**Kick-off: barista arm for unstaffed coffee kiosks**

Kiosk builders buy from our dealers and want a six-axis collaborative robot arm with a gripper for paper cups. It takes a cup, holds it under the coffee machine and sets it on a tray, all day. Dealers will also sell the arm with other tools. We plan 400 a year.

**Work**
- Reach 900 mm from shoulder axis to tool face. Payload 6 kg, gripper included, held without time limit.
- Daily load is the gripper and a full cup of 0.5 kg, 70 to 78 mm across where it is held.
- Half a turn of the base in 2 s. Base and hand turn at least 270° each way.
- Repeats within 0.1 mm.
- Staff reach in while it runs, so it must notice an unexpected push of 30 N at the tool.
- Staff can see from the front whether it is live.

**Fit**
- Bolts to a plate 55 mm below the counter top: four M8 and two 6 mm pins on a 170 mm circle. The counter opening is 250 mm, with open space beneath, and must be covered.
- Tool face to ISO 9409-1-50-4-M6.
- No joint barrel over 135 mm thick, fittings included, hoses apart.
- At most 33 kg complete.

**Supply and surroundings**
- The kiosk cabinet gives 48 V DC, 710 W lasting and twice that for 2 s, and air at 5 bar.
- Two stop channels. Either alone cuts the torque and drops the brakes. Both are tried before every start, and daily.
- Steam, splashes, 35 °C; IP54.

**Money and shop**
- Factory cost €12,000. Tooling for the whole arm €200,000.
- We are a machine shop with a small assembly bench: four fitters, hand tools.
- A dealer's fitter must be able to change a brake, encoder or circuit board without sending the arm back.

**Design reasoning**

**What the shoulder has to carry**

The worst case is the arm stretched out level. The payload alone asks 6 × 9.81 × 0.9 = 53 N m of the shoulder. With the links I estimate 125 N m, to be confirmed once the parts are weighed. With only gripper and cup I estimate 85 N m. The base joint carries no weight in torque, but it must accelerate the arm. 125 N m of weight at up to 0.9 m means about 12 kg m². Half a turn in 2 s with a top speed of 150°/s needs 3.3 rad/s², so 39 N m. The shoulder therefore sizes the big joints.

The reach splits into 411 mm of upper arm, 368 mm of forearm and 121 mm from wrist centre to tool face. The three wrist axes meet in one point, which keeps the payload's lever about the wrist bend to 121 mm, or 7 N m at the tool face.

I could put upper arm and forearm in one plane, but then the elbow folds against the upper arm. Instead the upper arm stands 140 mm beside the base axis and the elbow steps back 134 mm. With the forearm's own step turned away, about 30 mm stays free between elbow barrel and upper arm. The elbow gets ±150°. Folded flat, the wrist centre would lie 411 − 368 = 43 mm from the shoulder axis, inside the shoulder's barrel.

**One joint, in two sizes**

Six different joints would be ideal for mass and ruinous for cost. I use a large module for base, shoulder and elbow and a small one for the three wrist axes, so each bought set is ordered 1,200 times a year.

For the gearing I compare planetary and strain wave. A planetary gear with 3 arcminutes of play moves the tool by 0.8 mm at 900 mm, against a target of 0.1 mm. So it is strain wave, 100:1, bought as one unit with its crossed roller bearing. The flexspline stands and the circular spline turns, which makes the real ratio 101.

- Large: a 1.7 N m motor gives 1.7 × 101 × 0.8 = 137 N m, above the 125 N m. At 150°/s it runs at 2,525 rpm. The 2 N m brake holds 202 N m.
- Small: a 0.45 N m motor gives 36 N m. I rate the joint at 31 N m.

The size 25 gear has its catalogue life at 87 N m. The daily 85 N m is inside that by only 2%, so weighing the parts must confirm it. Constant work at 125 N m would leave (87/125)³, about a third. The next gear is 142 mm across and breaks the 135 mm limit, so the shorter life at full payload stays open: I must ask the buyer whether it is enough or the barrel may grow. The large barrel is 119 mm, and 130 mm over a band with its hose eye.

**Feeling a push**

Motor current is the cheap way to sense contact. But a fifth of the motor's torque is lost in the gear: with 125 N m at the joint that is 31 N m, or 35 N at the tool, more than the push we must notice. So every joint has a torque sensor after the gear, in 7075: a hub and a rim joined by twelve spokes. On the large one the spokes are 6 mm wide and 13.5 mm tall, narrow to bend under torque and tall to resist tilting. At the 160 N m limit each spoke takes about 370 N, and 370 × 9 / 81 gives 41 MPa at its root. With the tilting moment on top I estimate 170 MPa, a little above the 160 MPa or so that 7075 bears for 500 million cycles, so the fatigue life must be worked out and tested.

The sensor's rim is also the spigot of the next link. Axial flanges would need screws outside the barrel or out of reach inside it, so radial screws hold each link: ten M4 on 100 mm, or ten M3 on 75 mm. Moulded bands cover them.

**Wires inside, hoses partly outside**

A full turn each way rules out a cable loop at every joint. The wires run through a hollow shaft and twist there. The shortest free length, 0.13 m, asks 360/0.13 = 2,770° per metre. The fine-stranded PTFE wire I choose bears 2,990° in AWG22. That margin is thin. Grommets at both ends keep the twist off the plugs.

The two 4 mm air tubes share the 15 mm bore through base and shoulder, where an outside loop would sweep the counter. They leave at the back of the upper arm and run outside from there. Inside, a worn tube would mean opening four more joints. The price is that near the ends of travel the outer tubes bend tighter than their usual 20 mm radius. I treat them as wearing parts, but a kink would stop the gripper: a longer loop or a more flexible tube is needed before release. Should one burst, the gripper would drop a hot cup, so its closing port needs a pilot-operated check valve. Its place is still to be worked out: it must sit between port and throttle, the two ports are only 14 mm apart, and its pilot tube needs a branch from the opening line, where the tubes wind round the hand.

**Shells for 400 arms**

The housings need a hollow round the motor that also opens sideways into the neck. A sand core makes that, and pressure die casting would destroy the core and spend the tooling money on dies. The six housings per arm, in three shapes, are gravity die cast in A356. Base, upper arm and forearm are sand cast. All are machined where they fit something. The upper arm's 86 mm waist with a 4.5 mm wall sees 125,000 / 22,300 = 5.6 MPa, so stiffness and casting set the wall, not strength.

The caps are moulded PC-ABS, closed on a foam gasket by two or four screws. The caps of the base and shoulder joints each hold a lit PC ring that runs all round. The base joint's ring alone would be hidden whenever the upper arm stands before it. The base's lid closes on foam too, since bare metal on the casting would let splashes in.

Each large drive board loses about 5 W by my estimate. A milled aluminium bridge takes that to the motor's end shield, for a rise of about 8 K before contact losses.

**Holding a paper cup**

Since air is there, a 25 mm double-acting gripper is lighter than a motor on the hand. Closing works on the rod side: 412 mm² × 0.5 MPa = 206 N. Through a 13 mm arm that leaves about 15 N at each finger, 89 mm out. Two thick silicone pads per finger stand at a radius of 38 mm, so a cup lies on four pads and cannot pivot. With a friction of 0.5 the pads hold about 21 N against the cup's 5 N.

**Building and mending it**

Each joint is built and its sensor calibrated on the bench. Shoulder joint, upper arm and base joint are joined there too, because a driver reaches all their radial screws only then. They go on the base as one unit, and the rest follows outward. The counter plate comes last: it has a slot, slides round the bolted-down base, and a tongue fills the slot. That leaves gaps of 0.3 to 0.5 mm, which would let splashes through, so the fitter fills them with silicone sealant.

Stator, magnets, cable tube and strain gauges are bonded for life. Under the cap, drive board, heat bridge (on the large joints), encoder and brake come off in that order. First the wires through the joint must be taken out of their plugs, and in the base and shoulder joints the air tubes drawn back. Without its brake the shoulder or elbow would fall on the fitter, so a prop must carry the arm first. With the arm stretched out level it bears 125 / 0.411 = 304 N under the elbow, or 50 / 0.368 = 136 N under the wrist. Under a steep upper arm an upright prop bears more: raised 60°, with the forearm level, ((125 − 50) × 0.5 + 50) / (0.411 × 0.5) = 426 N. Its greatest load, its footing, and a height for every pose in which a brake may stick, are still to be worked out.

**Check against the brief**

- Reach: met, 900 mm. Payload: to be tested. With its centre at the tool face I estimate 125 of 137 N m at the shoulder, 50 of 95 at the elbow and 9 of 31 at the wrist. The winding's heat under a load held without end at 35 °C is to be measured. The shoulder's spare 12 N m is thin: the links' masses are estimates, and each extra kilogram at the elbow takes 4 N m of it. Gear life is shorter if the full load is carried constantly.
- Half turn in 2 s: met by calculation.
- Travel: base and hand turn 360° each way; the life of the twisted wires, and the outer hoses near those ends, are to be tested.
- Repeatability and the 30 N push: to be tested.
- Cups: the pads suit 70 to 78 mm; the paper's strength is to be tested. Holding a cup through a burst tube is missed until the check valve has its place.
- Live light: met. While the upper arm stands between the base joint's ring and the viewer, the shoulder joint's cap faces the viewer with its own.
- Barrel: met, 130 mm at most. Mass: 29.2 kg, an estimate to be weighed.
- Foot, tool face and counter height: met, with a 170 mm circle, ISO 9409-1-50-4-M6 and 55 mm. The 290 mm plate covers the 250 mm opening.
- Supply: not shown. The arm's 12 + 2 + 0.8 A at 48 V is already the full 710 W lasting. The control box's own draw comes on top, and the motors' 12 A must be lowered to make room for it. With the motors at their 2 s limit of 25 A it is 1,330 W of 1,420.
- Stops: met in structure. One channel switches 48 V and the other 0 V, and each cuts the gate supply and the brakes without software. The performance level is not worked out. The control box, not in the model yet, must try both channels before every start and daily.
- IP54 at 35 °C: to be tested. Lip seals, O-rings and gaskets close the arm and the base's lid, and sealant closes the counter plate's gaps.
- Service: met for brake, encoder and drive boards, at the price of refitting plugs, but missed for the shoulder's and elbow's brakes until their prop exists. A torque sensor's board is changed only together with its calibrated sensor, which means parting the link. Dealers get both as one calibrated spare. The brief is missed there until a trial shows that they can fit it. The tool board also lies behind a parted link, so the trial must cover it. A burnt winding means a new housing.
- Cost and tooling: not costed. Two module sizes, castings and laser-cut plates serve the cost; sand patterns and gravity dies serve the tooling limit. Both must be priced, moulds included, against €12,000 and €200,000 before release. Whether four fitters can build 400 a year is to be timed on the first arms.

**Dropped cups and a falling arm**

The model that follows still lacks the check valve and the prop. Both hold up its release, and so do the outer tubes' tight bends, the pricing, and the fitting trial of the sensor spares and tool board.

design.py (build123d, millimetres) builds the pieces and their assembly, and ends with product, the parts list, where each made piece names the folder of its shop programs. Its other words: bodies: what moves as one, the first standing still; joins: how the copies of a body hold; joints: a tree, each at 0 in the pose drawn; stops: copies that meet at the end of a range; loops: pins that close a linkage; couples: gears, screws, belts and cables; order: each copy with the way it comes from, and how far; show: about six seconds of the product at work; stands: false if it is held, hung or bolted down; mounted: what a wall, door or bench holds; along: threaded on before the wire is fixed; yearly: how many are made in a year; spec: the ratings, loads, sizes and flows of such a product; drives: what moves each axis; tools: tool points with their payload; unit: two parts of one bought reducer or screw; harnesses: wires and cables with their ends, holds and runs, cut to length. Part 1 of 3:

FILE: design.py
"""Six-axis collaborative barista arm, 900 mm and 6 kg, with an air gripper for cups."""
from collections import defaultdict
from functools import cache
from math import atan2, cos, degrees, hypot, radians, sin, sqrt, tan

from build123d import *


# ---------------------------------------------------------------- axes
SHOULDER_HEIGHT, UPPER_ARM, FOREARM, WRIST = 135, 411, 368, 121
WRIST_SIDE = 6  # the wrist centre lies this far beside J1
POSE = dict(J1=15, J2=16.5, J3=124.5, J4=-3, J5=110, J6=171)  # from the upright arm
FLANGE_ZERO = 180  # with J6 at zero the throttles face J5, so the air tubes wind on alike both ways
TRAVEL = dict(J1=360, J2=360, J3=150, J4=360, J5=360, J6=360)
SPEED = dict(J1=150, J2=150, J3=180, J4=225, J5=225, J6=225)
JAW_OPEN, JAW_SHUT = 14, -5

# ---------------------------------------------------------------- fits (on the radius) and screws
SNUG, SLIP, SPIGOT_SLIP, BOND, PRESS, LEAD = 0.005, 0.015, 0.03, 0.025, 0.01, 0.5
PITCH = {2: 0.4, 3: 0.5, 4: 0.7, 5: 0.8, 6: 1, 8: 1.25}
CLEAR = {2: 2.4, 3: 3.4, 4: 4.5, 5: 5.5, 6: 6.6, 8: 9}
HEAD = {2: 3.8, 3: 5.5, 4: 7, 5: 8.5, 6: 10, 8: 13}
KEY = {2: 1.5, 3: 2.5, 4: 3, 5: 4, 6: 5, 8: 6}
COUNTERBORE = {2: 5, 3: 6, 4: 7.5, 5: 9.5, 6: 11}
COUNTERSINK = {3: 6.72, 4: 8.96, 6: 12}
CARBIDE_TIP = 140

# ---------------------------------------------------------------- joint modules: z toward the output, x toward the neck
LINK_ANGLES = [a for a in range(0, 360, 30) if a % 180 != 90]  # radial screws under each band
BAND_ANGLES = (90, 270)
DOWEL_ANGLE, DOWEL, DOWEL_SUNK, DOWEL_SLOT = 15, (3, 6), 4, 3.1
BEARING_ANGLES = range(15, 360, 30)
HUB_ANGLES = range(0, 360, 45)
SPLINE_ANGLES = [a + 22.5 for a in HUB_ANGLES]
SPOKE_ANGLES, GAUGE_ANGLES, GAUGE_GRID, HUB_PIN_ANGLE = range(15, 360, 30), range(45, 360, 90), (2.5, 4), 112.5
BRAKE_ANGLES, READER_ANGLES = (60, 180, 300), (90, 270)
MOTOR_LEAD = 180  # where the leads leave
LEAD_NOTCH, FLAT, SPRING_GAP, SQUARE_ANGLES = 9, 0.7, 1.5, range(0, 360, 90)
DISC_Z, DISC_LIFT, DISC_PLAY = (-2.5, -5), 0.1, 0.04  # behind the end shield; air on each face when released; play on the shaft's square
CIRCLIP, CIRCLIP_GROOVE, CIRCLIP_BACK = 1.2, 1.3, 3  # DIN 471
# Behind the brake: end of the rotor shaft, tube bearing, face of both code rings, back of the head, end of the cable tube
SHAFT_TAIL, STEADY_Z, CODE_Z, READER_Z, TUBE_TAIL = -3.5, -8.3, -10, -11.6, -12.7
STEADY_WALL, STEADY_WIDTH, CODE_TRACK, CODE_GAP, READER_FOOT, READER_SUNK = 3, 4, 3, 0.6, (2, 1), 4
SET_SCREW, SET_ANGLES, SET_Z = (2, 3), (0, 90), (-2, -11.4)  # in the hubs of the motor's and the output's code ring
GROMMET_R, BUNDLE, LAST_BUNDLE = 7, 4, 2.5  # bores that grip the trunk, and its thinner last length
# The air tubes pass J1 and J2 beside the trunk, in grommets with three bores. Both sizes grip the trunk; only the smaller grips the tubes.
TRIPLE_BORES = dict(J1=(4.4, 3.8), J2=(3.8, 4.4))  # front and rear
STRAND_R, STRANDS = 3.5, dict(trunk=0, shut=120, open=240)
GROMMET_SQUEEZE = 0.1  # in its board, so that the strands cannot turn it
CORD, GROOVE_WIDTH, GROOVE_DEPTH, GROOVE_Z = 1.5, 2, 1.2, -3.2  # O-ring in each spigot, inboard of the screws
SEAL_STEP, SEAL_CONE, SEAL_CONE_Z, NOSE = 0.5, 30, -3.9, 4.2  # the O-ring passes the collar's holes free, and meets a cone behind them
LIP_CONE, SEAL_SUNK = 1.4, 0.6
TRACK_CONE, TRACK_CLEAR = (0.3, 1), 0.8  # lead-in of the inner seal's track, and the shaft's end play to the output flange
ZERO_MARK = (16, 0.6)  # radius and depth of the nicks beside the bands
BALL_WIDTH, SEAL_WIDTH, SHIELD_THICK, SHIELD_PILOT, SPLINE_PILOT, HUB_PILOT = 7, 4, 8, 2, 1.5, 3
SHIELD_SUNK, SLEEVE_THREAD, SPOKE_SUNK, M2_DEPTH, TUBE_EDGE = 3.5, 8, 0.5, 5, 0.3
BAND_PLAY, BAND_GAP = 0.1, 0.15
FOAM, REBATE, REBATE_LIP = 3, 1.3, 1.2  # the cap squeezes the foam by a third
CAP_WALL, GASKET, WELL_D, BOSS_D, BOSS_FLOOR = 2.4, 0.7, 6.2, 9.6, 2.5
LUG_R, LUG_REACH, LUG_PLAY = 36, 6, 0.4
CAP_LEANS = (12, 15, 18, 25, 40, 65, 90)  # of the wall at each row
BOARD, SENSOR_BOARD = 1.6, 1.2
SENSOR_BOARD_SCREWS, HEAD_PASSAGE, GAUGE_PAD_INSET, GAUGE_TAIL = (18, (22.5, 202.5)), 0.5, 1.5, 7
BRIDGE_R, BRIDGE_WIDTH, BRIDGE_EDGE, BRIDGE_DECK, BRIDGE_CORNER = 34, 51, -12, 2, 2  # heat bridge: inside of its wall, and its deck under the transistors
BRIDGE_SCREWS, BRIDGE_SCREW, BRIDGE_GRIP, BRIDGE_WINDOW = (38.5, (165, 195)), (3, 25), 19, (15, 7, 4)
GAP_PAD, GAP_PAD_X, GAP_PAD_SQUEEZE, TERMINAL_INSET = (14, 50, 1), -19.5, 0.3, 12
LIGHT_RING = (44, 50)  # from and to, behind the seam of the first two caps
GATE_POCKET = (1.6, 12, 0.5)  # in the rim of its lid: reach, width, depth


class Large:
    """J1 to J3."""
    name = "Large"
    ring_r, barrel_r, wall, front, straight, neck = 57.5, 59.5, 4.5, 63, -15, 63
    seam, slope, shift = 45, 20, 0
    band, band_wall = 14, 2
    # behind the seam, radius, sideways, slope
    cap_rows = [(9, 57.7, -0.4, 20), (22, 54.5, -2, 19), (36, 49.5, -4, 18), (46, 45.3, -5, 17), (51, 42.6, -5, 17), (54, 39, -5, 17), (55.5, 33, -5, 17)]
    spigot_r, rim_r, link_screw, screw_row = 50, 44, (4, 12), 6.5
    # strain wave unit SHG-25-100-2SO, sold with its own crossed roller bearing
    gear, gear_r, gear_seat, gear_flange, gear_holes_r, gear_screw = 25, 55, 20, 3.3, 51, (4, 30)
    race_r, race_top, cup_r, spline_r, spline_z, spline_holes_r, spline_screw = 45, 42, 31.3, 42.5, (44, 54), 38.5, (4, 20)
    hub_z, hub_r, hub_bore_r, hub_holes_r, hub_screw, hub_grip = (63, 77), 27, 13, 21, (5, 16), 6.5
    spoke, window_corner, hub_pin, hub_pin_r, sensor_board_r = 6, 3.2, (5, 12), 22, 37
    track_r, inner_seal_r, wave_flat = 11, 14, FLAT
    web_z, floor_z, seal_r, ball = (8, 15), 8, 16, ("6805", 25, 37)
    motor_r, gap_r, magnet_r, stack_z, coil, sleeve_r, sleeve_end = 38, 25.5, 21.5, (-18, 2), 4, 45.5, -25
    shaft_bore_r, tube_r, tube_wall, steady, circlip_r = 9, 8.5, 1, "6703", 11.45
    brake_r, brake_length, brake_holes_r, brake_screw, code_r = 33, 17, 29, (3, 20), 22
    post_r, post_angles, shield_angles, post, cap_post, board_r = 38.2, (65, 130, 230, 295), (30, 110, 205, 275), 32, 8, 43
    trunk_plug, brake_plug, encoder_plug, winding_plug = (2, 20.5), (-5, 33), (-3, -33), (-34.5, 11)
    shield_holes_r, lug_angles, spring = 41.8, (), (0.5, 180)  # spring: strip, and newtons as fitted
    # Rated is what the motor gives through the gear, at 80%; the gear bears 140 N m on average and 204 at peaks, and has its catalogue life at 87.
    # The level arm asks 125 N m of J2 with the full payload, and 85 with gripper and cup. The next gear size, 142 across, is wider than the barrel.
    rated, motor_nm, motor_amps, brake_nm = 137, 1.7, 10.3, 2
    grams = dict(flex=170, spline=190, wave=160, outer=400, inner=390, stator=410, magnets=88, brake=300, disc=35, code=40)


class Small:
    """J5 and J6."""
    name = "Small"
    ring_r, barrel_r, wall, front, straight, neck = 42, 47, 4, 58, -5, 48
    seam, slope, shift = 28, 22, 0
    band, band_wall = 11, 1.5
    cap_rows = [(9, 45.5, -0.8, 22), (24, 42.5, -3.2, 20), (40, 38.5, -6.3, 16), (51, 35, -8.5, 13), (56, 32.5, -9, 12), (59.5, 28.5, -9, 12), (61.5, 22, -9, 12)]
    spigot_r, rim_r, link_screw, screw_row = 37.5, 31.5, (3, 10), 5.8
    # strain wave unit SHG-17-100-2SO, sold with its own crossed roller bearing
    gear, gear_r, gear_seat, gear_flange, gear_holes_r, gear_screw = 17, 40, 24.5, 3, 37, (3, 25)
    race_r, race_top, cup_r, spline_r, spline_z, spline_holes_r, spline_screw = 32, 43.5, 21.5, 30, (44.5, 51), 27, (3, 16)
    hub_z, hub_r, hub_bore_r, hub_holes_r, hub_screw, hub_grip = (59, 69), 21, 9, 15, (4, 12), 3.8
    spoke, window_corner, hub_pin, hub_pin_r, sensor_board_r = 4, 2.2, (3, 8), 17.5, 29.5
    track_r, inner_seal_r, wave_flat = 9, 12, 0.4
    web_z, floor_z, seal_r, ball = (14, 20), 13, 14, ("6804", 20, 32)
    motor_r, gap_r, magnet_r, stack_z, coil, sleeve_r, sleeve_end = 25, 16.5, 13, (-8, 7), 3.5, 32, -15
    shaft_bore_r, tube_r, tube_wall, steady, circlip_r = 7.9, 7.5, 1, "6702", 9
    brake_r, brake_length, brake_holes_r, brake_screw, code_r = 25, 15, 21, (3, 16), 18
    post_r, post_angles, shield_angles, post, cap_post, board_r = 28.5, (108, 252), (70, 135, 225, 315), 31, 17, 34
    trunk_plug, brake_plug, encoder_plug = (-5, 19.5), (18.5, 18.5), (10, -20)
    shield_holes_r, lug_angles, spring = post_r, (30, 90, 135, 225, 270, 330), (0.4, 100)
    rated, motor_nm, motor_amps, brake_nm = 31, 0.45, 3.5, 0.6
    grams = dict(flex=70, spline=65, wave=42, outer=190, inner=170, stator=135, magnets=30, brake=150, disc=18, code=30)


class Elbow(Small):
    """J4: the small module in a longer housing whose neck takes J3."""
    shift, neck, seam = 6, Large.neck - WRIST_SIDE, 42
    front, cap_post = Small.front + shift, Small.cap_post + shift + seam - Small.seam


ARM_SIDE = Large.neck + Large.band + Large.front
FOREARM_SIDE = Small.neck + Small.band + Small.front

# ---------------------------------------------------------------- links
BASE_TOP = SHOULDER_HEIGHT - Large.front - Large.band
PLATE_R, PLATE_HOLE_R, PLATE = 145, 58, 3
PLATE_SEAT = BASE_TOP - PLATE
FOOT_R, FOOT_THICK, FOOT_HOLES_R, FOOT_ANGLES, FOOT_PINS = 100, 11, 85, range(45, 360, 90), (0, 180)
BASE_CONE, BASE_ROOM = ((72, FOOT_THICK + 2), (70, PLATE_SEAT)), ((47, BASE_TOP), (47, 48), (61.5, 48), (63, 17), (57, 17), (57, 12), (63, 11), (63, 6), (66, 6), (66, 5))  # a ledge parts the air coils, and a rebate takes the lid's foam
BASE_SOCKET = (28, 69, 20, 28)  # height, seat, thread, spot face
BASE_LID_R, BASE_LID, BASE_LID_SEAT, BASE_LID_HOLES_R, BASE_LID_ANGLES = 74, 1.5, BASE_ROOM[-1][1], 68.5, range(0, 360, 60)
BASE_GASKET = (BASE_ROOM[-3][0], BASE_ROOM[-2][0] - 0.1, 1.5)  # inside, outside and free thickness of its foam, which the lid squeezes by a third
EARTH, BASE_THREAD = (-53, 0, BASE_ROOM[1][1]), 6
BASE_AIR, BASE_AIR_ANGLE = (28, 68), 180  # height and seat of the two air inlets
PLATE_SLOT, TONGUE_GAP, TONGUE_TIPS = 54, 0.3, 15  # bearing of the slot behind the shoulder, and the tongue that fills it
PLATE_HOLES_R, PLATE_ANGLES, TONGUE_ANGLES, PLATE_THREAD = 65, (-80, 80), (-35, 35), 8  # from the slot
ARM_WAIST_R = 43
ARM_ROWS = [(Large.ring_r, Large.neck + Large.band), (50, 99), (45, 124), (ARM_WAIST_R, 165)]  # radius, height over J2
ARM_AIR, ARM_PAD = (135, 41), (35, 20, 8)  # height and seat of the two air outlets in the arm's back; the pad inside: face, length, ramps
FOREARM_START, FOREARM_END = Elbow.front + Elbow.band, FOREARM - Small.neck - Small.band
# at even steps: sideways, half width, half height
FOREARM_ROWS = [(0, 42, 42), (5, 39.5, 37.5), (17, 39, 34.5), (32.5, 39, 33.5), (48, 39, 33.5), (63.5, 39, 33.5), (79, 39, 33.5),
                (94.5, 39, 34.5), (108, 39.5, 37.5), (FOREARM_SIDE, 42, 42)]
FOREARM_STEP = (FOREARM_END - FOREARM_START) / (len(FOREARM_ROWS) - 1)
FOREARM_SLANT = degrees(atan2(FOREARM_ROWS[5][0] - FOREARM_ROWS[4][0], FOREARM_STEP))

# ---------------------------------------------------------------- flange unit and gripper: z from the wrist centre
FLANGE_START, FLANGE_WAIST, FLANGE_TOP = Small.front + Small.band, (34.5, 98), 116
FLANGE_FOOT, FLANGE_SUNK, ADAPTER_SUNK = (Small.ring_r - 0.5, FLANGE_START + 3), 5, 7
FLANGE_ROOM_R, FLANGE_LAND, FLANGE_LAND_R, FLANGE_PILOT_R, FLANGE_PLUG = 27.5, (102, 110), 20, 29.5, 105
SOCKET_Z, SOCKET_SEAT, SOCKET_FLAT, SOCKET_RUN, SOCKET_THREAD = 83, 33, 16, 40, 8
SOCKET_ANGLES, BUTTON_ANGLE = (180, 90), 45  # second socket and hand-guiding button
ISO_R, ISO_HOLES_R, ISO_RECESS, ISO_ANGLES, ISO_PIN = 31.5, 25, (15.75, 6), range(45, 360, 90), (6, 16)  # ISO 9409-1-50-4-M6
TOOL_BOARD_R, TOOL_BOARD_SCREWS = 26.5, (23, (0, 135, 225))
ADAPTER_R, ADAPTER_TOP, ADAPTER_BOSS, ADAPTER_SPIGOT = 32, 132, (6, 4), 4
BRACKET_WIDTH, BRACKET_PLATE, BRACKET_FOOT, BRACKET_TOP, BRACKET_EDGE, BRACKET_WELL = 53, 8, 142, 201, 1.5, (13, 1)
BRACKET_HOLES = [(x, y) for x in (-18, 18) for y in (-6, 6)]
GRIPPER_WIDTH, GRIPPER_THICK, GRIPPER_HOLES = 52, 33.6, [(-18, 172), (18, 172)]  # angular air gripper, bore 25
GRIPPER_CHEEK, CHEEK_SCREW = (48, 5), 11.2  # long, high
GRIPPER_BORE_R, PISTON_Z, PIVOT, JAW = 12.5, (156, 164), (13, 195), (-5, 4, 12, 39)  # jaw: inner, outer, width, length
PORTS, PORT_Z, THROTTLE_OUT, THROTTLE_DOWN = (-7, 7), 168, 14, 18
THROTTLE_SWIVEL = 12  # their mouths lean forward, which lays the tubes along the wrist
FINGER_WIDTH, FINGER_ROOT, FINGER_HOLES, FINGER_SUNK = 22, (-5, 13, 14, 41), (21, 33), 4.5  # root: inner, outer, from, to
BOW_HEIGHT, BOW_R, BOW_THICK, BOW_ANGLES = 89, 46, 8, (-52, 52)
GRIP_ANGLES, GRIP_WIDTH, GRIP_WALL, GRIP_STRETCH, GRIP_PAD = (-44, -5, 45), 8, 1.6, (0.4, 1.4), 2.5
CLAMP_WIDTH, CLAMP_WALL, CLAMP_SLIT, CLAMP_GRIP, CLAMP_SCREW_OUT, HOSE_NOTCH = 10, 8.5, 2.5, 7, 3.8, (7.6, 5.2)
ARM_NOTCH = (-20, 25)  # round from the arm's back, and its slant, which stands the tubes' loop behind the elbow
EDGE_BREAK = 0.6  # on clamps, eyes and fingers
HOSE = 4
UNION_THREAD, UNION_PITCH, UNION_SEAT, UNION_REACH, ELBOW_MOUTH = (10, 1), 15, 16, 15, (13, 9)  # bulkhead fittings, side by side on one flat
WIDE_EYE, EYE = (26, 8, 15, 19), (18, 8, 15, 11)  # long, thick, high, opening
EYE_OPENING, EYE_FLOOR, EYE_SEAT, CLAMP_THREAD = 9.5, 3, 1.2, 9
EYE_CORNER, EYE_FLARE = 4, 1  # the tubes slide over flared mouths


# ================================================================ features
def polar(r, angle, z=0):
    return r * cos(radians(angle)), r * sin(radians(angle)), z


def round_about(r, angles, z, down=False):
    """Places on a circle; their z points out of the face."""
    return [Pos(*polar(r, a, z)) * Rot(180 * down, 0, 0) for a in angles]


def radial(r, angles, z):
    """Places on a cylinder; their z points outward."""
    return [Rot(0, 0, a) * Pos(r, 0, z) * Rot(0, 90, 0) for a in angles]


def frame(origin, x, z):
    return Plane(origin, x_dir=x, z_dir=z).location


def slanted(drop, slope, side=0):
    """A plane that far behind the neck's axis, falling toward the neck."""
    return Plane(Pos(side, 0, -drop - side * tan(radians(slope))) * Rot(0, slope, 0))


def turned(*points):
    """A solid turned about z from (radius, z) points."""
    with BuildPart() as part:
        with BuildSketch(Plane.XZ):
            with BuildLine():
                Polyline(*points, close=True)
            make_face()
        revolve(axis=Axis.Z)
    return part.part


def ring(inner, outer, low, high):
    return turned((inner, low), (outer, low), (outer, high), (inner, high))


def cut(tool, places=(Location(),)):
    add([place * tool for place in places], mode=Mode.SUBTRACT)


def reamed(d, depth, tip=118):
    """A blind hole that grips a dowel."""
    core = d / 2 - 0.1
    return turned((0, 1), (d / 2 - PRESS, 1), (d / 2 - PRESS, -depth), (core, -depth), (core, -depth - 0.5), (0, -depth - 0.5 - core / tan(radians(tip / 2))))


def tapped(size, depth):
    """A blind thread, with its core hole three pitches deeper."""
    core, deep = (size - PITCH[size]) / 2, depth + 3 * PITCH[size]
    return turned((0, 1), (size / 2, 1), (size / 2, -depth), (core, -depth), (core, -deep), (0, -deep - 0.6 * core))


def through(d, depth):
    return ring(0, d / 2, -depth, 1)


def counterbored(size, sunk, depth):
    r, head = CLEAR[size] / 2, COUNTERBORE[size] / 2
    return turned((0, 1), (head, 1), (head, -sunk), (r, -sunk), (r, -depth), (0, -depth))


def countersunk(size, depth):
    r, head = CLEAR[size] / 2, COUNTERSINK[size] / 2
    return turned((0, 0.3), (head + 0.3, 0.3), (r, r - head), (r, -depth), (0, -depth))


def break_outline(part):
    """Chamfers a plate's outline on both faces."""
    chamfer([edge for face in part.faces().filter_by(Plane.XY) for edge in face.outer_wire().edges()], EDGE_BREAK)


def flat_bore(r, play, low, high, angles=(0,), flat=FLAT):
    """A bore for a shaft with flats."""
    with BuildPart() as part:
        with BuildSketch(Plane.XY.offset(low)):
            Circle(r + play)
            with Locations(*[Rot(0, 0, a) * Pos(r - flat + max(play, SLIP), 0) for a in angles]):
                Rectangle(r, 2 * r, align=(Align.MIN, Align.CENTER), mode=Mode.SUBTRACT)
        extrude(amount=high - low)
    return part.part


# ================================================================ link interface: the shoulder is z = 0, the spigot comes from below
def neck_port(j):
    return frame((j.neck, 0, 0), (0, 0, 1), (-1, 0, 0))


def collar_r(j):
    return j.ring_r - j.band_wall


def slot_end(j):
    return DOWEL[0] / 2 + 0.3 - j.screw_row


def nose_r(j):
    return j.spigot_r - SEAL_STEP


def collar_bore(j):
    """From the mouth: the land under the screws, the cone, and the O-ring's land."""
    end = 1 - j.band
    return [(j.spigot_r + LEAD, end), (j.spigot_r, end + LEAD), (j.spigot_r, SEAL_CONE_Z), (nose_r(j), SEAL_CONE_Z + SEAL_STEP / tan(radians(SEAL_CONE))), (nose_r(j), 0)]


def collar(j):
    return turned(*collar_bore(j), (collar_r(j), 0), (collar_r(j), 1 - j.band))


def drill_collar(j, port):
    wall = collar_r(j) - j.spigot_r + 1
    cut(countersunk(j.link_screw[0], wall), [port * p for p in radial(collar_r(j), [*LINK_ANGLES, *BAND_ANGLES], -j.screw_row)])
    with BuildPart(mode=Mode.PRIVATE) as slot:
        Box(wall + 1, DOWEL_SLOT, j.band - j.screw_row + 1.5, align=(Align.MIN, Align.CENTER, Align.MAX))
    cut(slot.part, [port * Rot(0, 0, DOWEL_ANGLE) * Pos(j.spigot_r - 1, 0, slot_end(j))])


def spigot_outline(j, length):
    r, nose = j.spigot_r - SPIGOT_SLIP, nose_r(j) - 2 * SPIGOT_SLIP
    return [(nose - LEAD, 0), (nose, -LEAD), (nose, LEAD - NOSE), (r, -NOSE), (r, -length)]


def spigot(j, length):
    outline, floor, top = spigot_outline(j, length), nose_r(j) - GROOVE_DEPTH, GROOVE_Z + GROOVE_WIDTH
    nose = outline[1][0]
    return turned((j.rim_r, 0), *outline[:2], (nose, top), (floor, top), (floor, GROOVE_Z), (nose, GROOVE_Z), *outline[2:], (j.rim_r, -length))


def drill_spigot(j, port):
    for d, angles in ((j.link_screw[0], LINK_ANGLES), (3, BAND_ANGLES)):
        cut(through(d, j.spigot_r - j.rim_r + 1), [port * p for p in radial(j.spigot_r, angles, -j.screw_row)])
    cut(reamed(DOWEL[0], DOWEL_SUNK), [port * p for p in radial(j.spigot_r, [DOWEL_ANGLE], -j.screw_row)])


def band_half(j):
    """Half a ring over the link screws; a cone behind its screw seats in the collar."""
    inner, top, low, lean = collar_r(j) + BAND_PLAY, -0.2, 0.5 - j.band, 0.3
    screw = radial(collar_r(j), BAND_ANGLES[:1], -j.screw_row)
    cone = COUNTERSINK[j.link_screw[0]] / 2
    with BuildPart() as part:
        with BuildSketch(Plane.XZ):
            Polygon((inner, low), (j.ring_r, low + lean), (j.ring_r, top - lean), (inner, top), align=None)
        revolve(axis=Axis.Z, revolution_arc=180)
        split(bisect_by=Plane.ZX.offset(BAND_GAP))
        add(screw[0] * turned((0, 0.4), (cone + 0.4, 0.4), (cone - 1, -1), (0, -1)))
        cut(countersunk(3, 5), [screw[0] * Pos(0, 0, j.band_wall - 0.15)])
    return part.part


def make_large_band():
    return band_half(Large)


def make_small_band():
    return band_half(Small)


# ================================================================ housings
def barrel_radius(j, z):
    return j.barrel_r - (j.barrel_r - j.ring_r) * (max(z - j.straight, 0) / (j.front - j.straight)) ** 2


def neck_blend(j, neck_r, count=40):
    """The saddle that flows from the neck's circle down into the barrel."""
    ribs = []
    for k in range(count):
        c, s, _ = polar(1, 360 * k / count - 90)
        reach = ((c / j.barrel_r) ** 4 + (s / (neck_r + 4)) ** 4) ** -0.25
        r = barrel_radius(j, reach * s) - 0.4
        y = 0.998 * reach * c * r / j.barrel_r
        top, foot = Vector(j.neck, neck_r * c, neck_r * s), Vector(sqrt(r * r - y * y), y, reach * s)
        normal, chord = Vector(foot.X, foot.Y).normalized(), top - foot
        knee = foot + (chord - normal * chord.dot(normal)) * 0.6
        ribs.append([top * (1 - t) ** 2 + knee * 2 * t * (1 - t) + foot * t * t for t in (0, 0.25, 0.5, 0.75, 1)] + [Vector(-5, 0.8 * y, 0.8 * foot.Z)])
    rows = [Wire(Edge.make_spline(list(row), periodic=True, parameters=list(range(count + 1)))) for row in zip(*ribs)]
    return Solid(Shell([Face(rows[0]), *Shell.make_loft(rows[:-1]).faces(), *Shell.make_loft(rows[-2:], True).faces(), Face(rows[-1])]))


@cache
def housing_skin(j, mate):
    back = -2 * j.barrel_r
    with BuildPart() as part:
        with BuildSketch(Plane.XZ):
            with BuildLine():
                Polyline((-j.ring_r, j.front), (0, j.front), (0, back), (-j.barrel_r, back), (-j.barrel_r, j.straight))
                TangentArc((-j.barrel_r, j.straight), (-j.ring_r, j.front), tangent=(0, 1))
            make_face()
        revolve(axis=Axis.Z)
        add(neck_blend(j, mate.ring_r))
        split(bisect_by=slanted(j.seam, j.slope))
        wheel, deep = ZERO_MARK
        marks = [Pos(x, side * (r + wheel - deep), z) * turn for x, r, z, turn in ((0, j.ring_r, j.front, Rot(0, 90, 0)), (j.neck, mate.ring_r, 0, Rot())) for side in (-1, 1)]
        cut(turned((0, -1.5), (wheel - 2, -1.5), (wheel, -0.1), (wheel, 0.1), (wheel - 2, 1.5), (0, 1.5)), marks)
    return part.part


@cache
def housing_room(j, mate):
    """The cored room round the motor sleeve and out through the neck."""
    inner, web, back, mouth = j.barrel_r - j.wall, j.web_z[0] + j.shift, -j.seam - j.barrel_r, mate.spigot_r - 3
    with BuildPart() as annulus:
        with BuildSketch(Plane.XZ) as outline:
            Polygon((0, back), (inner, back), (inner, web), (j.sleeve_r, web), (j.sleeve_r, j.sleeve_end + j.shift), (0, j.sleeve_end + j.shift), align=None)
            fillet(outline.vertices().group_by(Axis.Y)[-1], 1.5)
        revolve(axis=Axis.Z)
    with BuildPart() as part:
        deep = min(mouth - 1, inner - 7)
        add(neck_port(j) * turned((0, -mate.band), (mouth, -mate.band), (mouth, 3), (deep, j.neck - 8), (0, j.neck - 8)))
        cut(Rot(0, 0, 180) * turned((0, back), (inner - 3, back), (inner - 3, web), (j.gear_r + 4, web), (j.gear_r + 4, j.front), (0, j.front)))
        add(Rot(0, 0, 180) * annulus.part)
    return part.part


def housing_bore(j):
    """From the mouth to the end shield: joint seal, gear seat, lip seal, front bearing and stator seat."""
    mouth, ball_r, seat, seal_r = j.front - j.shift, j.ball[2] / 2, j.gear_seat, j.gear_r + SEAL_STEP
    ledge = mouth - SEAL_SUNK - SEAL_WIDTH
    return [(seal_r + LEAD, mouth), (seal_r, mouth - LEAD), (seal_r, ledge), (j.gear_r, ledge), (j.gear_r, seat), (j.race_r + 1, seat), (j.race_r - 2, j.web_z[1]),
            (ball_r + 8, j.web_z[1]), (ball_r + 4, seat), (j.seal_r + LEAD, seat), (j.seal_r, seat - LEAD), (j.seal_r, j.floor_z + BALL_WIDTH),
            (ball_r, j.floor_z + BALL_WIDTH), (ball_r, j.floor_z + LEAD), (ball_r + LEAD, j.floor_z), (j.motor_r - 1, j.floor_z),
            (j.motor_r - 1, j.stack_z[1]), (j.motor_r, j.stack_z[1]), (j.motor_r, j.sleeve_end + LEAD), (j.motor_r + LEAD, j.sleeve_end)]


def seam_axes(j, inset):
    r = j.barrel_r - inset
    return r / cos(radians(j.slope)), r


def rebate_floor(j):
    return Plane(slanted(j.seam, j.slope).location * Pos(-REBATE / 2 * tan(radians(j.slope)), 0, REBATE))


def housing(j, mate):
    module, bore = Pos(0, 0, j.shift), housing_bore(j)
    with BuildPart() as part:
        add(housing_skin(j, mate))
        cut(housing_room(j, mate))
        cut(turned((0, bore[0][1]), *bore, (0, bore[-1][1])), [module])
        add(neck_port(j) * collar(mate))
        drill_collar(mate, neck_port(j))
        cut(through(j.gear_screw[0], j.gear_seat - j.web_z[0] + 1), round_about(j.gear_holes_r, BEARING_ANGLES, j.gear_seat + j.shift))
        cut(tapped(3, SLEEVE_THREAD), round_about(j.shield_holes_r, j.shield_angles, j.sleeve_end + j.shift, down=True))
        with Locations(module * Rot(0, 0, MOTOR_LEAD) * Pos(j.shield_holes_r - 1, 0, j.stack_z[0])):
            Box(12, LEAD_NOTCH, 10, align=(Align.CENTER, Align.CENTER, Align.MAX), mode=Mode.SUBTRACT)
        with BuildSketch(rebate_floor(j)):
            Ellipse(*seam_axes(j, REBATE_LIP))
            Ellipse(*seam_axes(j, 2 * j.wall), mode=Mode.SUBTRACT)
        extrude(amount=-FOAM, mode=Mode.SUBTRACT)
    return part.part


def make_large_housing():
    return housing(Large, Large)


def make_elbow_housing():
    return housing(Elbow, Large)


def make_wrist_housing():
    return housing(Small, Small)


# ================================================================ caps
def even(rows, count=24):
    """Rows at even steps, on curves through the given ones that never overshoot them."""
    steps = [hypot(b[0] - a[0], b[1] - a[1]) for a, b in zip(rows, rows[1:])]
    rates = [[(v - u) / h for u, v in zip(a, b)] for a, b, h in zip(rows, rows[1:], steps)]
    slopes = [rates[0], *([2 * p * q / (p + q) if p * q > 0 else 0 for p, q in zip(a, b)] for a, b in zip(rates, rates[1:])), rates[-1]]
    spread = []
    for i in range(count):
        run, k = i * sum(steps) / (count - 1), 0
        while k < len(steps) - 1 and run > steps[k]:
            run, k = run - steps[k], k + 1
        t, h = run / steps[k], steps[k]
        spread.append([(1 + 2 * t) * (1 - t) ** 2 * a + t * (1 - t) ** 2 * h * p + t * t * (3 - 2 * t) * b + t * t * (t - 1) * h * q
                       for a, b, p, q in zip(rows[k], rows[k + 1], slopes[k], slopes[k + 1])])
    return spread


def cap_loft(j, rows):
    with BuildPart() as part:
        for drop, r, side, slope in even(rows):
            with BuildSketch(slanted(j.seam + drop, slope, side)):
                Ellipse(r / cos(radians(slope)), r)
        loft()
    return part.part


@cache
def cap_skin(j):
    """A bead at the seam, then the tapered cup."""
    return cap_loft(j, [(GASKET, j.barrel_r + 0.3, 0, j.slope), (4.5, j.barrel_r - 0.1, 0, j.slope), *j.cap_rows])


def board_z(j):
    return j.sleeve_end - SHIELD_THICK - j.post


def cap_seat(j):
    return board_z(j) - BOARD - j.cap_post


def cap_lugs(j, outer, long):
    """Ribs whose tips reach into the housing's bore and take a push on the cap off its posts."""
    with BuildPart() as lug:
        with BuildSketch():
            with Locations(((LUG_R + outer) / 2, 0)):
                Rectangle(outer - LUG_R, 1.3)
        extrude(amount=long, taper=-0.55)
    return [Rot(0, 0, a) * Pos(0, 0, LUG_REACH - j.seam - polar(j.barrel_r - j.wall, a)[0] * tan(radians(j.slope))) * Rot(180, 0, 0) * lug.part for a in j.lug_angles]


def lug_tips(j):
    return cap_lugs(j, j.barrel_r - j.wall - LUG_PLAY, LUG_REACH + 5)


@cache
def cap_room(j):
    """The hollow of a cap, less its screw bosses and their ribs."""
    rows = [(-1, j.barrel_r - CAP_WALL - 0.6, 0, j.slope), (4, j.barrel_r - CAP_WALL - 0.75, 0, j.slope)]
    rows += [(drop - CAP_WALL * sin(radians(lean)), r - CAP_WALL * cos(radians(lean)), *rest) for (drop, r, *rest), lean in zip(j.cap_rows, CAP_LEANS)]
    with BuildPart() as boss:
        add(turned((0, 0), (BOSS_D / 2, 0), (BOSS_D / 2 + 0.7, 40), (0, 40)))
        with BuildSketch(Plane.YZ):
            Polygon((-0.6, 1), (0.6, 1), (1.1, 40), (-1.1, 40), align=None)
        extrude(amount=25)
    ribs = cap_lugs(j, j.barrel_r, 80)
    with BuildPart() as part:
        add(cap_loft(j, rows))
        cut(boss.part, [Rot(0, 0, a) * Pos(j.post_r, 0, cap_seat(j)) * Rot(180, 0, 0) for a in j.post_angles])
        if ribs:
            add(ribs, mode=Mode.SUBTRACT)
            *_, mouth, wall = part.faces().sort_by(SortBy.AREA)
            fillet([root for root in wall.edges() if root not in mouth.edges() and any(rib.distance_to(root @ 0.5) < 0.01 for rib in ribs)], CAP_WALL / 2)
    return part.part


def cap_wells(j):
    well = turned((0, 0), (CLEAR[3] / 2, 0), (CLEAR[3] / 2 + 0.05, BOSS_FLOOR), (WELL_D / 2, BOSS_FLOOR), (WELL_D / 2 + 0.5, 42), (0, 42))
    return [place * well for place in round_about(j.post_r, j.post_angles, cap_seat(j), down=True)]


@cache
def cap(j):
    with BuildPart() as part:
        add(cap_skin(j))
        add(cap_room(j), mode=Mode.SUBTRACT)
        add(cap_wells(j), mode=Mode.SUBTRACT)
        for tip in lug_tips(j):
            add(tip)
    return part.part


def light_plane(drop):
    return slanted(Large.seam + drop, Large.cap_rows[-1][3], Large.cap_rows[-1][2])


def cap_slice(start, end):
    with BuildPart() as part:
        add(cap(Large))
        if start:
            split(bisect_by=light_plane(start), keep=Keep.BOTTOM)
        if end:
            split(bisect_by=light_plane(end))
    return part.part


def make_large_cap():
    return cap(Large)


def make_small_cap():
    return cap(Small)


def make_lamp_cap():
    return cap_slice(None, LIGHT_RING[0])


def make_light_ring():
    return cap_slice(*LIGHT_RING)


def gate_pocket():
    """It keeps the gate's vestige off the lid's bonded rim."""
    (reach, wide, deep), seat = GATE_POCKET, light_plane(LIGHT_RING[1])
    rim = seat.to_local_coords(section(cap_skin(Large), seat, mode=Mode.PRIVATE)).bounding_box().min.X
    return seat * Pos(rim, 0) * Box(2 * reach, wide, 2 * deep, mode=Mode.PRIVATE)


def make_lamp_lid():
    pocket = gate_pocket()
    with BuildPart() as part:
        add(cap_slice(LIGHT_RING[1], None))
        cut(pocket)
    return part.part


def gasket(j):
    """Foam in the housing's rebate, under the cap's rim."""
    with BuildPart() as part:
        with BuildSketch():
            Ellipse(*seam_axes(j, REBATE_LIP + 0.1))
            Ellipse(*seam_axes(j, REBATE_LIP + 0.2 + FOAM), mode=Mode.SUBTRACT)
        extrude(amount=FOAM)
    return part.part


def make_large_gasket():
    return gasket(Large)


def make_small_gasket():
    return gasket(Small)


# ================================================================ made pieces inside a joint
def brake_back(j):
    return j.sleeve_end - SHIELD_THICK - j.brake_length


def wave_z(j):
    return j.spline_z[0] - 2, j.spline_z[1] - 3


def end_r(j):
    return j.ball[1] / 2 - 0.5


def wave_hub(j):
    """From the shaft's shoulder to the circlip."""
    return wave_z(j)[0] - 2, wave_z(j)[1] - CIRCLIP_BACK


def pocket_floor(j):
    """The inner seal stops here in the output flange. Its lip runs on the rotor shaft's nose, and keeps the gear's grease out of the shaft's bore."""
    return j.spline_z[1] - SPLINE_PILOT + LEAD + SEAL_WIDTH


def shaft_outline(j):
    """From the inner seal's track, over which the wave generator passes free, to the encoder's end."""
    journal, nose, end, seat = j.ball[1] / 2 + PRESS / 2, end_r(j) + PRESS / 2, end_r(j) - SNUG, j.magnet_r - BOND
    step, flange = j.ball[1] / 2 + 1.75, j.magnet_r + 1.5
    wave, tip, rear, hub, tail = wave_hub(j)[0], wave_z(j)[1], j.sleeve_end + SHIELD_PILOT, j.sleeve_end - SHIELD_THICK - 1, brake_back(j) + SHAFT_TAIL
    front = pocket_floor(j) - TRACK_CLEAR
    return [(j.track_r - TRACK_CONE[0], front), (j.track_r, front - TRACK_CONE[1]), (j.track_r, tip - 0.3 + end_r(j) - j.track_r),
            (nose, tip - 0.3), (nose, wave), (journal - 0.2, wave), (journal, wave - LEAD), (journal, j.floor_z), (step, j.floor_z),
            (step, j.stack_z[1] + 2), (flange, j.stack_z[1] + 2),
            (flange, j.stack_z[1]), (seat, j.stack_z[1]), (seat, j.stack_z[0] + LEAD), (seat - LEAD, j.stack_z[0]), (step, j.stack_z[0]), (step, rear),
            (journal, rear), (journal, hub + LEAD), (journal - 0.2, hub), (end, hub), (end, tail + 0.3), (end - 0.3, tail)]


def shaft_flats(j):
    """Shoulder, end, angles and depth: one flat drives the wave generator, and the brake disc slides on a square."""
    outline = shaft_outline(j)
    return (wave_hub(j)[0], wave_z(j)[1], (0,), j.wave_flat), (outline[-3][1], outline[-1][1], SQUARE_ANGLES, FLAT)


def rotor_shaft(j):
    outline, clip = shaft_outline(j), wave_hub(j)[1]
    with BuildPart() as part:
        add(turned((j.shaft_bore_r, outline[0][1]), *outline, (j.shaft_bore_r, outline[-1][1])))
        cut(ring(j.circlip_r, j.ball[1], clip, clip + CIRCLIP_GROOVE))
        for a, b, angles, flat in shaft_flats(j):
            with Locations(*[Rot(0, 0, angle) * Pos(end_r(j) - flat + 1, 0, (a + b) / 2) for angle in angles]):
                Box(2, j.ball[1], abs(a - b), mode=Mode.SUBTRACT)
    return part.part


def make_large_rotor_shaft():
    return rotor_shaft(Large)


def make_small_rotor_shaft():
    return rotor_shaft(Small)


def tube_z(j):
    return brake_back(j) + TUBE_TAIL, j.hub_z[0] + 1


def cable_tube(j):
    (low, high), inner, outer, edge = tube_z(j), j.tube_r - j.tube_wall, j.tube_r - SNUG, TUBE_EDGE
    return turned((inner + edge, low), (j.tube_r - edge, low), (outer, low + edge), (outer, high - edge), (j.tube_r - edge, high),
                  (inner + edge, high), (inner, high - edge), (inner, low + edge))


def make_large_cable_tube():
    return cable_tube(Large)


def make_small_cable_tube():
    return cable_tube(Small)


def shield_outline(j):
    """Outside and inside, each from the motor's side."""
    face, pilot, ball_r = j.sleeve_end + SHIELD_PILOT, j.motor_r - SLIP, j.ball[2] / 2
    back, floor = j.sleeve_end - SHIELD_THICK, face - BALL_WIDTH - SPRING_GAP
    return ([(pilot - LEAD, face), (pilot, face - LEAD), (pilot, j.sleeve_end), (j.sleeve_r, j.sleeve_end), (j.sleeve_r, back)],
            [(ball_r + LEAD, face), (ball_r, face - LEAD), (ball_r, floor), (ball_r - 3, floor), (ball_r - 3, back)])


def end_shield(j):
    outside, inside = shield_outline(j)
    back = j.sleeve_end - SHIELD_THICK
    with BuildPart() as part:
        add(turned(*outside, *inside[::-1]))
        cut(counterbored(3, SHIELD_SUNK, SHIELD_THICK + 1), round_about(j.shield_holes_r, j.shield_angles, back, down=True))
        cut(through(3, SHIELD_THICK + 1), round_about(j.post_r, [0, *j.post_angles], back, down=True) + bridge_screws(0) * (j is Large))
        cut(through(3, SHIELD_THICK + SHIELD_PILOT + 1), round_about(j.brake_holes_r, BRAKE_ANGLES, back, down=True))
    return part.part


def make_large_end_shield():
    return end_shield(Large)


def make_small_end_shield():
    return end_shield(Small)


def bridge_screws(height):
    return round_about(*BRIDGE_SCREWS, Large.sleeve_end - SHIELD_THICK - height, down=True)


def bridge_height():
    return Large.post - GAP_PAD[2] + GAP_PAD_SQUEEZE


def bridge_outline():
    with BuildSketch() as outline:
        Circle(Large.board_r)
        with Locations((BRIDGE_EDGE, 0)):
            Rectangle(Large.board_r, BRIDGE_WIDTH, align=(Align.MAX, Align.CENTER), mode=Mode.INTERSECT)
        fillet(outline.vertices(), BRIDGE_CORNER)
    return outline.sketch


def bridge_window():
    """The motor terminal's pins stand in it."""
    with BuildSketch() as window:
        with Locations((TERMINAL_INSET - Large.board_r, 0)):
            SlotOverall(*BRIDGE_WINDOW[:2], rotation=90)
    return window.sketch


def make_heat_bridge():
    """It stands on the end shield beside the brake, and leads the power stage's heat from the gap pad on its deck into the casting."""
    top = Plane.XY.offset(Large.sleeve_end - SHIELD_THICK - bridge_height())
    with BuildPart() as part:
        with BuildSketch(top):
            add(bridge_outline())
        extrude(amount=bridge_height())
        with BuildSketch(top.offset(BRIDGE_DECK)):
            Circle(BRIDGE_R)
        extrude(amount=bridge_height(), mode=Mode.SUBTRACT)
        with BuildSketch(top):
            add(bridge_window())
        extrude(amount=BRIDGE_WINDOW[2], mode=Mode.SUBTRACT)
        cut(counterbored(BRIDGE_SCREW[0], bridge_height() - BRIDGE_GRIP, Large.post), bridge_screws(bridge_height()))
    return part.part


def output_outline(j):
    """Outside and inside from the sensor's side, then both from the gear's side."""
    top, hub, back, rim = j.hub_z[0] + HUB_PILOT, j.hub_z[0], j.spline_z[1], j.rim_r - 0.6
    nose, pilot, low, bore, seat = j.hub_bore_r - SLIP, j.cup_r + 2 - SLIP, back - SPLINE_PILOT, j.tube_r - j.tube_wall, j.tube_r + BOND
    pocket, floor = j.inner_seal_r, pocket_floor(j)
    return ([(nose - LEAD, top), (nose, top - LEAD), (nose, hub), (j.hub_r, hub), (j.hub_r, hub - 1), (rim, hub - 1)],
            [(bore + 1.5, top), (bore, top - 1.5)],
            [(pilot - LEAD, low), (pilot, low + LEAD), (pilot, back), (rim, back)],
            [(pocket + LEAD, low), (pocket, low + LEAD), (pocket, floor), (seat + LEAD, floor), (seat, floor + LEAD), (seat, tube_z(j)[1]), (bore, tube_z(j)[1])])


def hub_pin(j, z):
    return round_about(j.hub_pin_r, [HUB_PIN_ANGLE], z)


def output_flange(j):
    front, mouth, back, seat = output_outline(j)
    with BuildPart() as part:
        add(turned(*front, *back[::-1], *seat, *mouth[::-1]))
        cut(counterbored(j.spline_screw[0], j.spline_screw[0], 12), round_about(j.spline_holes_r, SPLINE_ANGLES, j.hub_z[0] - 1))
        cut(through(j.hub_screw[0], 12), round_about(j.hub_holes_r, HUB_ANGLES, j.hub_z[0]))
        cut(reamed(j.hub_pin[0], j.hub_pin[1] / 2, CARBIDE_TIP), hub_pin(j, j.hub_z[0]))
    return part.part


def make_large_output_flange():
    return output_flange(Large)


def make_small_output_flange():
    return output_flange(Small)


def sensor_z(j):
    """The rim's skirt runs in the joint seal; its face seats in the next link."""
    return j.front - SEAL_WIDTH - 1, j.front + j.band


def sensor_windows(j):
    with BuildSketch() as windows:
        Circle(j.rim_r)
        Circle(j.hub_r, mode=Mode.SUBTRACT)
        for angle in SPOKE_ANGLES[:len(SPOKE_ANGLES) // 2]:
            Rectangle(2 * j.spigot_r, j.spoke, rotation=angle, mode=Mode.SUBTRACT)
        fillet([v for v in windows.vertices() if abs(v.Y) > 1], j.window_corner)
    return windows.sketch


def skirt_cone(j):
    r, skirt = j.spigot_r - SPIGOT_SLIP, sensor_z(j)[0]
    return (r - LEAD, skirt), (r + LEAD, skirt + 2 * LIP_CONE)

def torque_sensor(j):
    """Hub and rim joined by twelve spokes, narrow to bend under torque and tall to bear the link's tilting moment."""
    (skirt, face), (low, high), cone = sensor_z(j), j.hub_z, skirt_cone(j)
    with BuildPart() as part:
        add(turned((j.hub_bore_r + LEAD, low), (j.rim_r + 1, low), (j.rim_r + 1, high - SPOKE_SUNK), (j.hub_r, high - SPOKE_SUNK), (j.hub_r, high),
                   (j.hub_bore_r, high), (j.hub_bore_r, low + LEAD)))
        add(Pos(0, 0, face) * spigot(j, face - skirt))
        cut(turned(*cone, (cone[1][0], skirt)))
        with BuildSketch(Plane.XY.offset(low)):
            add(sensor_windows(j))
        extrude(amount=high - low, mode=Mode.SUBTRACT)
        cut(through(j.hub_pin[0] + 2 * PRESS, high - low + 1), hub_pin(j, high))
        cut(counterbored(j.hub_screw[0], high - low - j.hub_grip, high - low + 1), round_about(j.hub_holes_r, HUB_ANGLES, high))
        cut(tapped(2, M2_DEPTH), round_about(*SENSOR_BOARD_SCREWS, high))
        drill_spigot(j, Pos(0, 0, face))
    return part.part


def make_large_torque_sensor():
    return torque_sensor(Large)


def make_small_torque_sensor():
    return torque_sensor(Small)


def round_board(outer, inner, thick, hole, holes_r, angles):
    with BuildPart() as part:
        with BuildSketch():
            Circle(outer)
            if inner:
                Circle(inner, mode=Mode.SUBTRACT)
            with Locations(*[polar(holes_r, a) for a in angles]):
                Circle(hole / 2, mode=Mode.SUBTRACT)
        extrude(amount=thick)
    return part.part


def make_large_drive_board():
    return round_board(Large.board_r, GROMMET_R, BOARD, 3.2, Large.post_r, [0, *Large.post_angles])


def make_small_drive_board():
    return round_board(Small.board_r, GROMMET_R, BOARD, 3.2, Small.post_r, [0, *Small.post_angles])


def passage_r(j):
    return HEAD[j.hub_screw[0]] / 2 + HEAD_PASSAGE


def gauge_pad_r(j):
    return j.sensor_board_r - GAUGE_PAD_INSET


def sensor_board(j):
    """The hub screws pass through it, head and all: sensor, gauges and board are calibrated together, and go on and off as one."""
    with BuildPart() as part:
        add(round_board(j.sensor_board_r, GROMMET_R, SENSOR_BOARD, 2.2, *SENSOR_BOARD_SCREWS))
        cut(through(2 * passage_r(j), SENSOR_BOARD), round_about(j.hub_holes_r, HUB_ANGLES, SENSOR_BOARD))
    return part.part


def make_large_sensor_board():
    return sensor_board(Large)


def make_small_sensor_board():
    return sensor_board(Small)


def make_tool_board():
    return round_board(TOOL_BOARD_R, 0, BOARD, 2.2, *TOOL_BOARD_SCREWS)


# ================================================================ base and links
BASE_PORT = Pos(0, 0, BASE_TOP) * Rot(180, 0, 0)
PLATE_THREADS = round_about(PLATE_HOLES_R, [POSE["J1"] + PLATE_SLOT + a for a in (*PLATE_ANGLES, *TONGUE_ANGLES)], PLATE_SEAT)
ARM_PORTS = frame((0, 0, Large.neck), (1, 0, 0), (0, 0, -1)), Pos(0, 0, UPPER_ARM - Large.neck)
FOREARM_PORTS = Pos(0, 0, FOREARM_START), Pos(FOREARM_SIDE, 0, FOREARM - Small.neck) * Rot(0, 0, 180)
BASE_AIR_SEAT, ARM_AIR_SEAT = (radial(seat, [angle], height)[0] for (height, seat), angle in ((BASE_AIR, BASE_AIR_ANGLE), (ARM_AIR, 90)))


def air_ports(seat):
    return [seat * Pos(0, side * UNION_PITCH / 2) for side in (-1, 1)]


def drill_air_ports(seat):
    with BuildPart(mode=Mode.PRIVATE) as flat:
        with BuildSketch():
            SlotCenterToCenter(UNION_PITCH, UNION_SEAT, rotation=90)
        extrude(amount=10)
    cut(flat.part, [seat])
    cut(through(UNION_THREAD[0], UNION_REACH), air_ports(seat))


def make_base():
    """Under the counter."""
    height, seat, thread, spot = BASE_SOCKET
    with BuildPart() as part:
        add(turned((BASE_LID_R + 0.5, 0), (FOOT_R, 0), (FOOT_R, FOOT_THICK - 1), (FOOT_R - 1, FOOT_THICK), (BASE_CONE[0][0] + 3, FOOT_THICK), *BASE_CONE,
                   (Large.ring_r, PLATE_SEAT), (Large.ring_r, BASE_TOP), *BASE_ROOM, (BASE_LID_R + 0.5, BASE_LID_SEAT)))
        add(BASE_PORT * collar(Large))
        drill_collar(Large, BASE_PORT)
        cut(through(CLEAR[8], FOOT_THICK + 1), round_about(FOOT_HOLES_R, FOOT_ANGLES, FOOT_THICK))
        cut(through(6, FOOT_THICK + 1), round_about(FOOT_HOLES_R, FOOT_PINS, FOOT_THICK))
        cut(tapped(3, BASE_THREAD), round_about(BASE_LID_HOLES_R, BASE_LID_ANGLES, BASE_LID_SEAT, down=True))
        cut(turned((0, 20), (spot / 2, 20), (spot / 2, 0), (thread / 2, 0), (thread / 2, -15), (0, -15)), radial(seat, [90], height))
        drill_air_ports(BASE_AIR_SEAT)
        cut(tapped(3, BASE_THREAD), [Pos(*EARTH) * Rot(180, 0, 0)])
        cut(tapped(3, PLATE_THREAD), PLATE_THREADS)
    return part.part


def make_base_lid():
    return round_board(BASE_LID_R, 0, BASE_LID, CLEAR[3], BASE_LID_HOLES_R, BASE_LID_ANGLES)


def make_base_gasket():
    """Foam between the base and its lid, at its free thickness."""
    inner, outer, thick = BASE_GASKET
    return ring(inner, outer, 0, thick)


def plate_outline(tongue):
    with BuildSketch() as outline:
        Circle(PLATE_R)
        Circle(PLATE_HOLE_R, mode=Mode.SUBTRACT)
        if tongue:
            with Locations((TONGUE_TIPS, 0)):
                Rectangle(PLATE_R, 2 * (PLATE_HOLE_R - TONGUE_GAP), align=(Align.MIN, Align.CENTER), mode=Mode.INTERSECT)
        else:
            Rectangle(2 * PLATE_R, 2 * PLATE_HOLE_R, align=(Align.MIN, Align.CENTER), mode=Mode.SUBTRACT)
    return outline.sketch


def plate_part(tongue, angles):
    with BuildPart() as part:
        extrude(plate_outline(tongue), PLATE)
        cut(countersunk(3, PLATE + 1), round_about(PLATE_HOLES_R, angles, PLATE))
    return part.part


def make_counter_plate():
    """It slides on round the base once the arm is bolted down."""
    return plate_part(False, PLATE_ANGLES)


def make_plate_tongue():
    """It fills the plate's slot."""
    return plate_part(True, TONGUE_ANGLES)


def waisted(rows):
    """A body along the upper arm that flares alike toward both ends."""
    (end_r, end), (waist_r, waist) = rows[0], rows[-1]
    lean = (rows[1][0] - end_r) * 1.2, rows[1][1] - end
    with BuildPart() as part:
        with BuildSketch(Plane.XZ):
            with BuildLine():
                flare = Spline(*rows, tangents=(lean, (0, 1)))
                mirror(flare, Plane.ZX.offset(UPPER_ARM / 2))
                Line((waist_r, waist), (waist_r, UPPER_ARM - waist))
                Polyline((end_r, end), (0, end), (0, UPPER_ARM - end), (end_r, UPPER_ARM - end))
            make_face()
        revolve(axis=Axis.Z)
    return part.part


def upper_arm_room(past=0):
    rows = [(Large.rim_r, Large.neck - past), (Large.rim_r, ARM_ROWS[1][1] + 4), *[(r - Large.wall, z) for r, z in ARM_ROWS[2:]]]
    (face, long, ramp), height = ARM_PAD, ARM_AIR[0]
    with BuildPart() as part:
        add(turned((0, rows[0][1]), *rows, *[(r, UPPER_ARM - z) for r, z in rows[::-1]], (0, UPPER_ARM - rows[0][1])))
        with BuildSketch(Plane.YZ):
            Polygon((Large.rim_r, height - long / 2 - ramp), (Large.rim_r, height + long / 2 + ramp), (face, height + long / 2), (face, height - long / 2), align=None)
        extrude(amount=Large.rim_r, both=True, mode=Mode.SUBTRACT)
    return part.part


def make_upper_arm():
    with BuildPart() as part:
        add(waisted(ARM_ROWS))
        cut(upper_arm_room())
        for port in ARM_PORTS:
            add(port * spigot(Large, Large.band))
            drill_spigot(Large, port)
        drill_air_ports(ARM_AIR_SEAT)
    return part.part


@cache
def forearm_body(hollow=False):
    last = len(FOREARM_ROWS) - 1
    with BuildPart() as part:
        for k, (side, wide, high) in enumerate(FOREARM_ROWS):
            with BuildSketch(Plane((side, 0, FOREARM_START + k * FOREARM_STEP))):
                if k in (0, last):
                    Circle(Small.rim_r if hollow else wide)
                else:
                    Ellipse(wide - hollow * (Small.wall + 1), high - hollow * Small.wall)
        loft()
    return part.part


def make_forearm():
    with BuildPart() as part:
        add(forearm_body())
        cut(forearm_body(hollow=True))
        add(FOREARM_PORTS[0] * collar(Small))
        drill_collar(Small, FOREARM_PORTS[0])
        add(FOREARM_PORTS[1] * spigot(Small, Small.band))
        drill_spigot(Small, FOREARM_PORTS[1])
    return part.part


# ================================================================ flange unit and gripper
FLANGE_PORT = Pos(0, 0, FLANGE_START)
FLANGE_PIN = Pos(-ISO_HOLES_R, 0, FLANGE_LAND[1])  # it clocks the tool flange


def flange_bore():
    """From the wrist's side, and from the tool's."""
    return ([(Small.rim_r, FLANGE_START), (FLANGE_ROOM_R, FLANGE_START + 8), (FLANGE_ROOM_R, FLANGE_LAND[0]), (FLANGE_LAND_R, FLANGE_LAND[0])],
            [(FLANGE_PILOT_R + LEAD, FLANGE_TOP), (FLANGE_PILOT_R, FLANGE_TOP - LEAD), (FLANGE_PILOT_R, FLANGE_LAND[1]),
             (FLANGE_LAND_R + 0.6, FLANGE_LAND[1]), (FLANGE_LAND_R, FLANGE_LAND[1] - 1.2)])


def make_flange_body():
    (lower, upper), waist_r, foot = flange_bore(), FLANGE_WAIST[0], FLANGE_FOOT
    with BuildPart() as part:
        with BuildSketch(Plane.XZ):
            with BuildLine():
                Polyline(foot, (foot[0], FLANGE_START), *lower, *upper[::-1], (waist_r - 1, FLANGE_TOP), (waist_r, FLANGE_TOP - 1), FLANGE_WAIST)
                TangentArc(FLANGE_WAIST, foot, tangent=(0, -1))
            make_face()
        revolve(axis=Axis.Z)
        add(FLANGE_PORT * collar(Small))
        drill_collar(Small, FLANGE_PORT)
        seats = radial(SOCKET_SEAT, [*SOCKET_ANGLES, BUTTON_ANGLE], SOCKET_Z)
        with BuildSketch(*[Plane(seat) for seat in seats]):
            SlotCenterPoint((-SOCKET_RUN / 2, 0), (0, 0), SOCKET_FLAT)
        extrude(amount=10, mode=Mode.SUBTRACT)
        cut(through(SOCKET_THREAD, 8), seats)
        cut(through(3, 9), round_about(ISO_HOLES_R, SPLINE_ANGLES, FLANGE_LAND[1]))
        cut(through(2, 9), round_about(*TOOL_BOARD_SCREWS, FLANGE_LAND[1]))
        cut(reamed(DOWEL[0], DOWEL_SUNK), [FLANGE_PIN])
    return part.part


def tool_flange_outline():
    """Rim and recess from the tool's side; sealing plug and pilot from the wrist's."""
    pilot, plug, (recess_r, deep) = FLANGE_PILOT_R - SPIGOT_SLIP, FLANGE_LAND_R - 0.08, ISO_RECESS
    return ([(ISO_R - LEAD, WRIST), (ISO_R, WRIST - LEAD), (ISO_R, FLANGE_TOP + 0.3)],
            [(recess_r + LEAD, WRIST), (recess_r, WRIST - LEAD), (recess_r, WRIST - deep)],
            [(plug - LEAD, FLANGE_PLUG), (plug, FLANGE_PLUG + LEAD), (plug, FLANGE_LAND[1]),
             (pilot - LEAD, FLANGE_LAND[1]), (pilot, FLANGE_LAND[1] + LEAD), (pilot, FLANGE_TOP + 0.3)])


def make_tool_flange():
    """ISO 9409-1-50-4-M6."""
    rim, recess, pilot = tool_flange_outline()
    with BuildPart() as part:
        add(turned(*rim, *pilot[::-1], (0, FLANGE_PLUG), (0, recess[-1][1]), *recess[::-1]))
        cut(ring(FLANGE_LAND_R - GROOVE_DEPTH, FLANGE_LAND_R, FLANGE_PLUG - GROOVE_Z - GROOVE_WIDTH, FLANGE_PLUG - GROOVE_Z))
        cut(through(6, 12), round_about(ISO_HOLES_R, ISO_ANGLES, WRIST))
        cut(through(ISO_PIN[0], 12), round_about(ISO_HOLES_R, [0], WRIST))
        cut(counterbored(3, FLANGE_SUNK, 12), round_about(ISO_HOLES_R, SPLINE_ANGLES, WRIST))
        cut(reamed(DOWEL[0] + 4 * PRESS, DOWEL_SUNK), [FLANGE_PIN * Rot(180, 0, 0)])
    return part.part
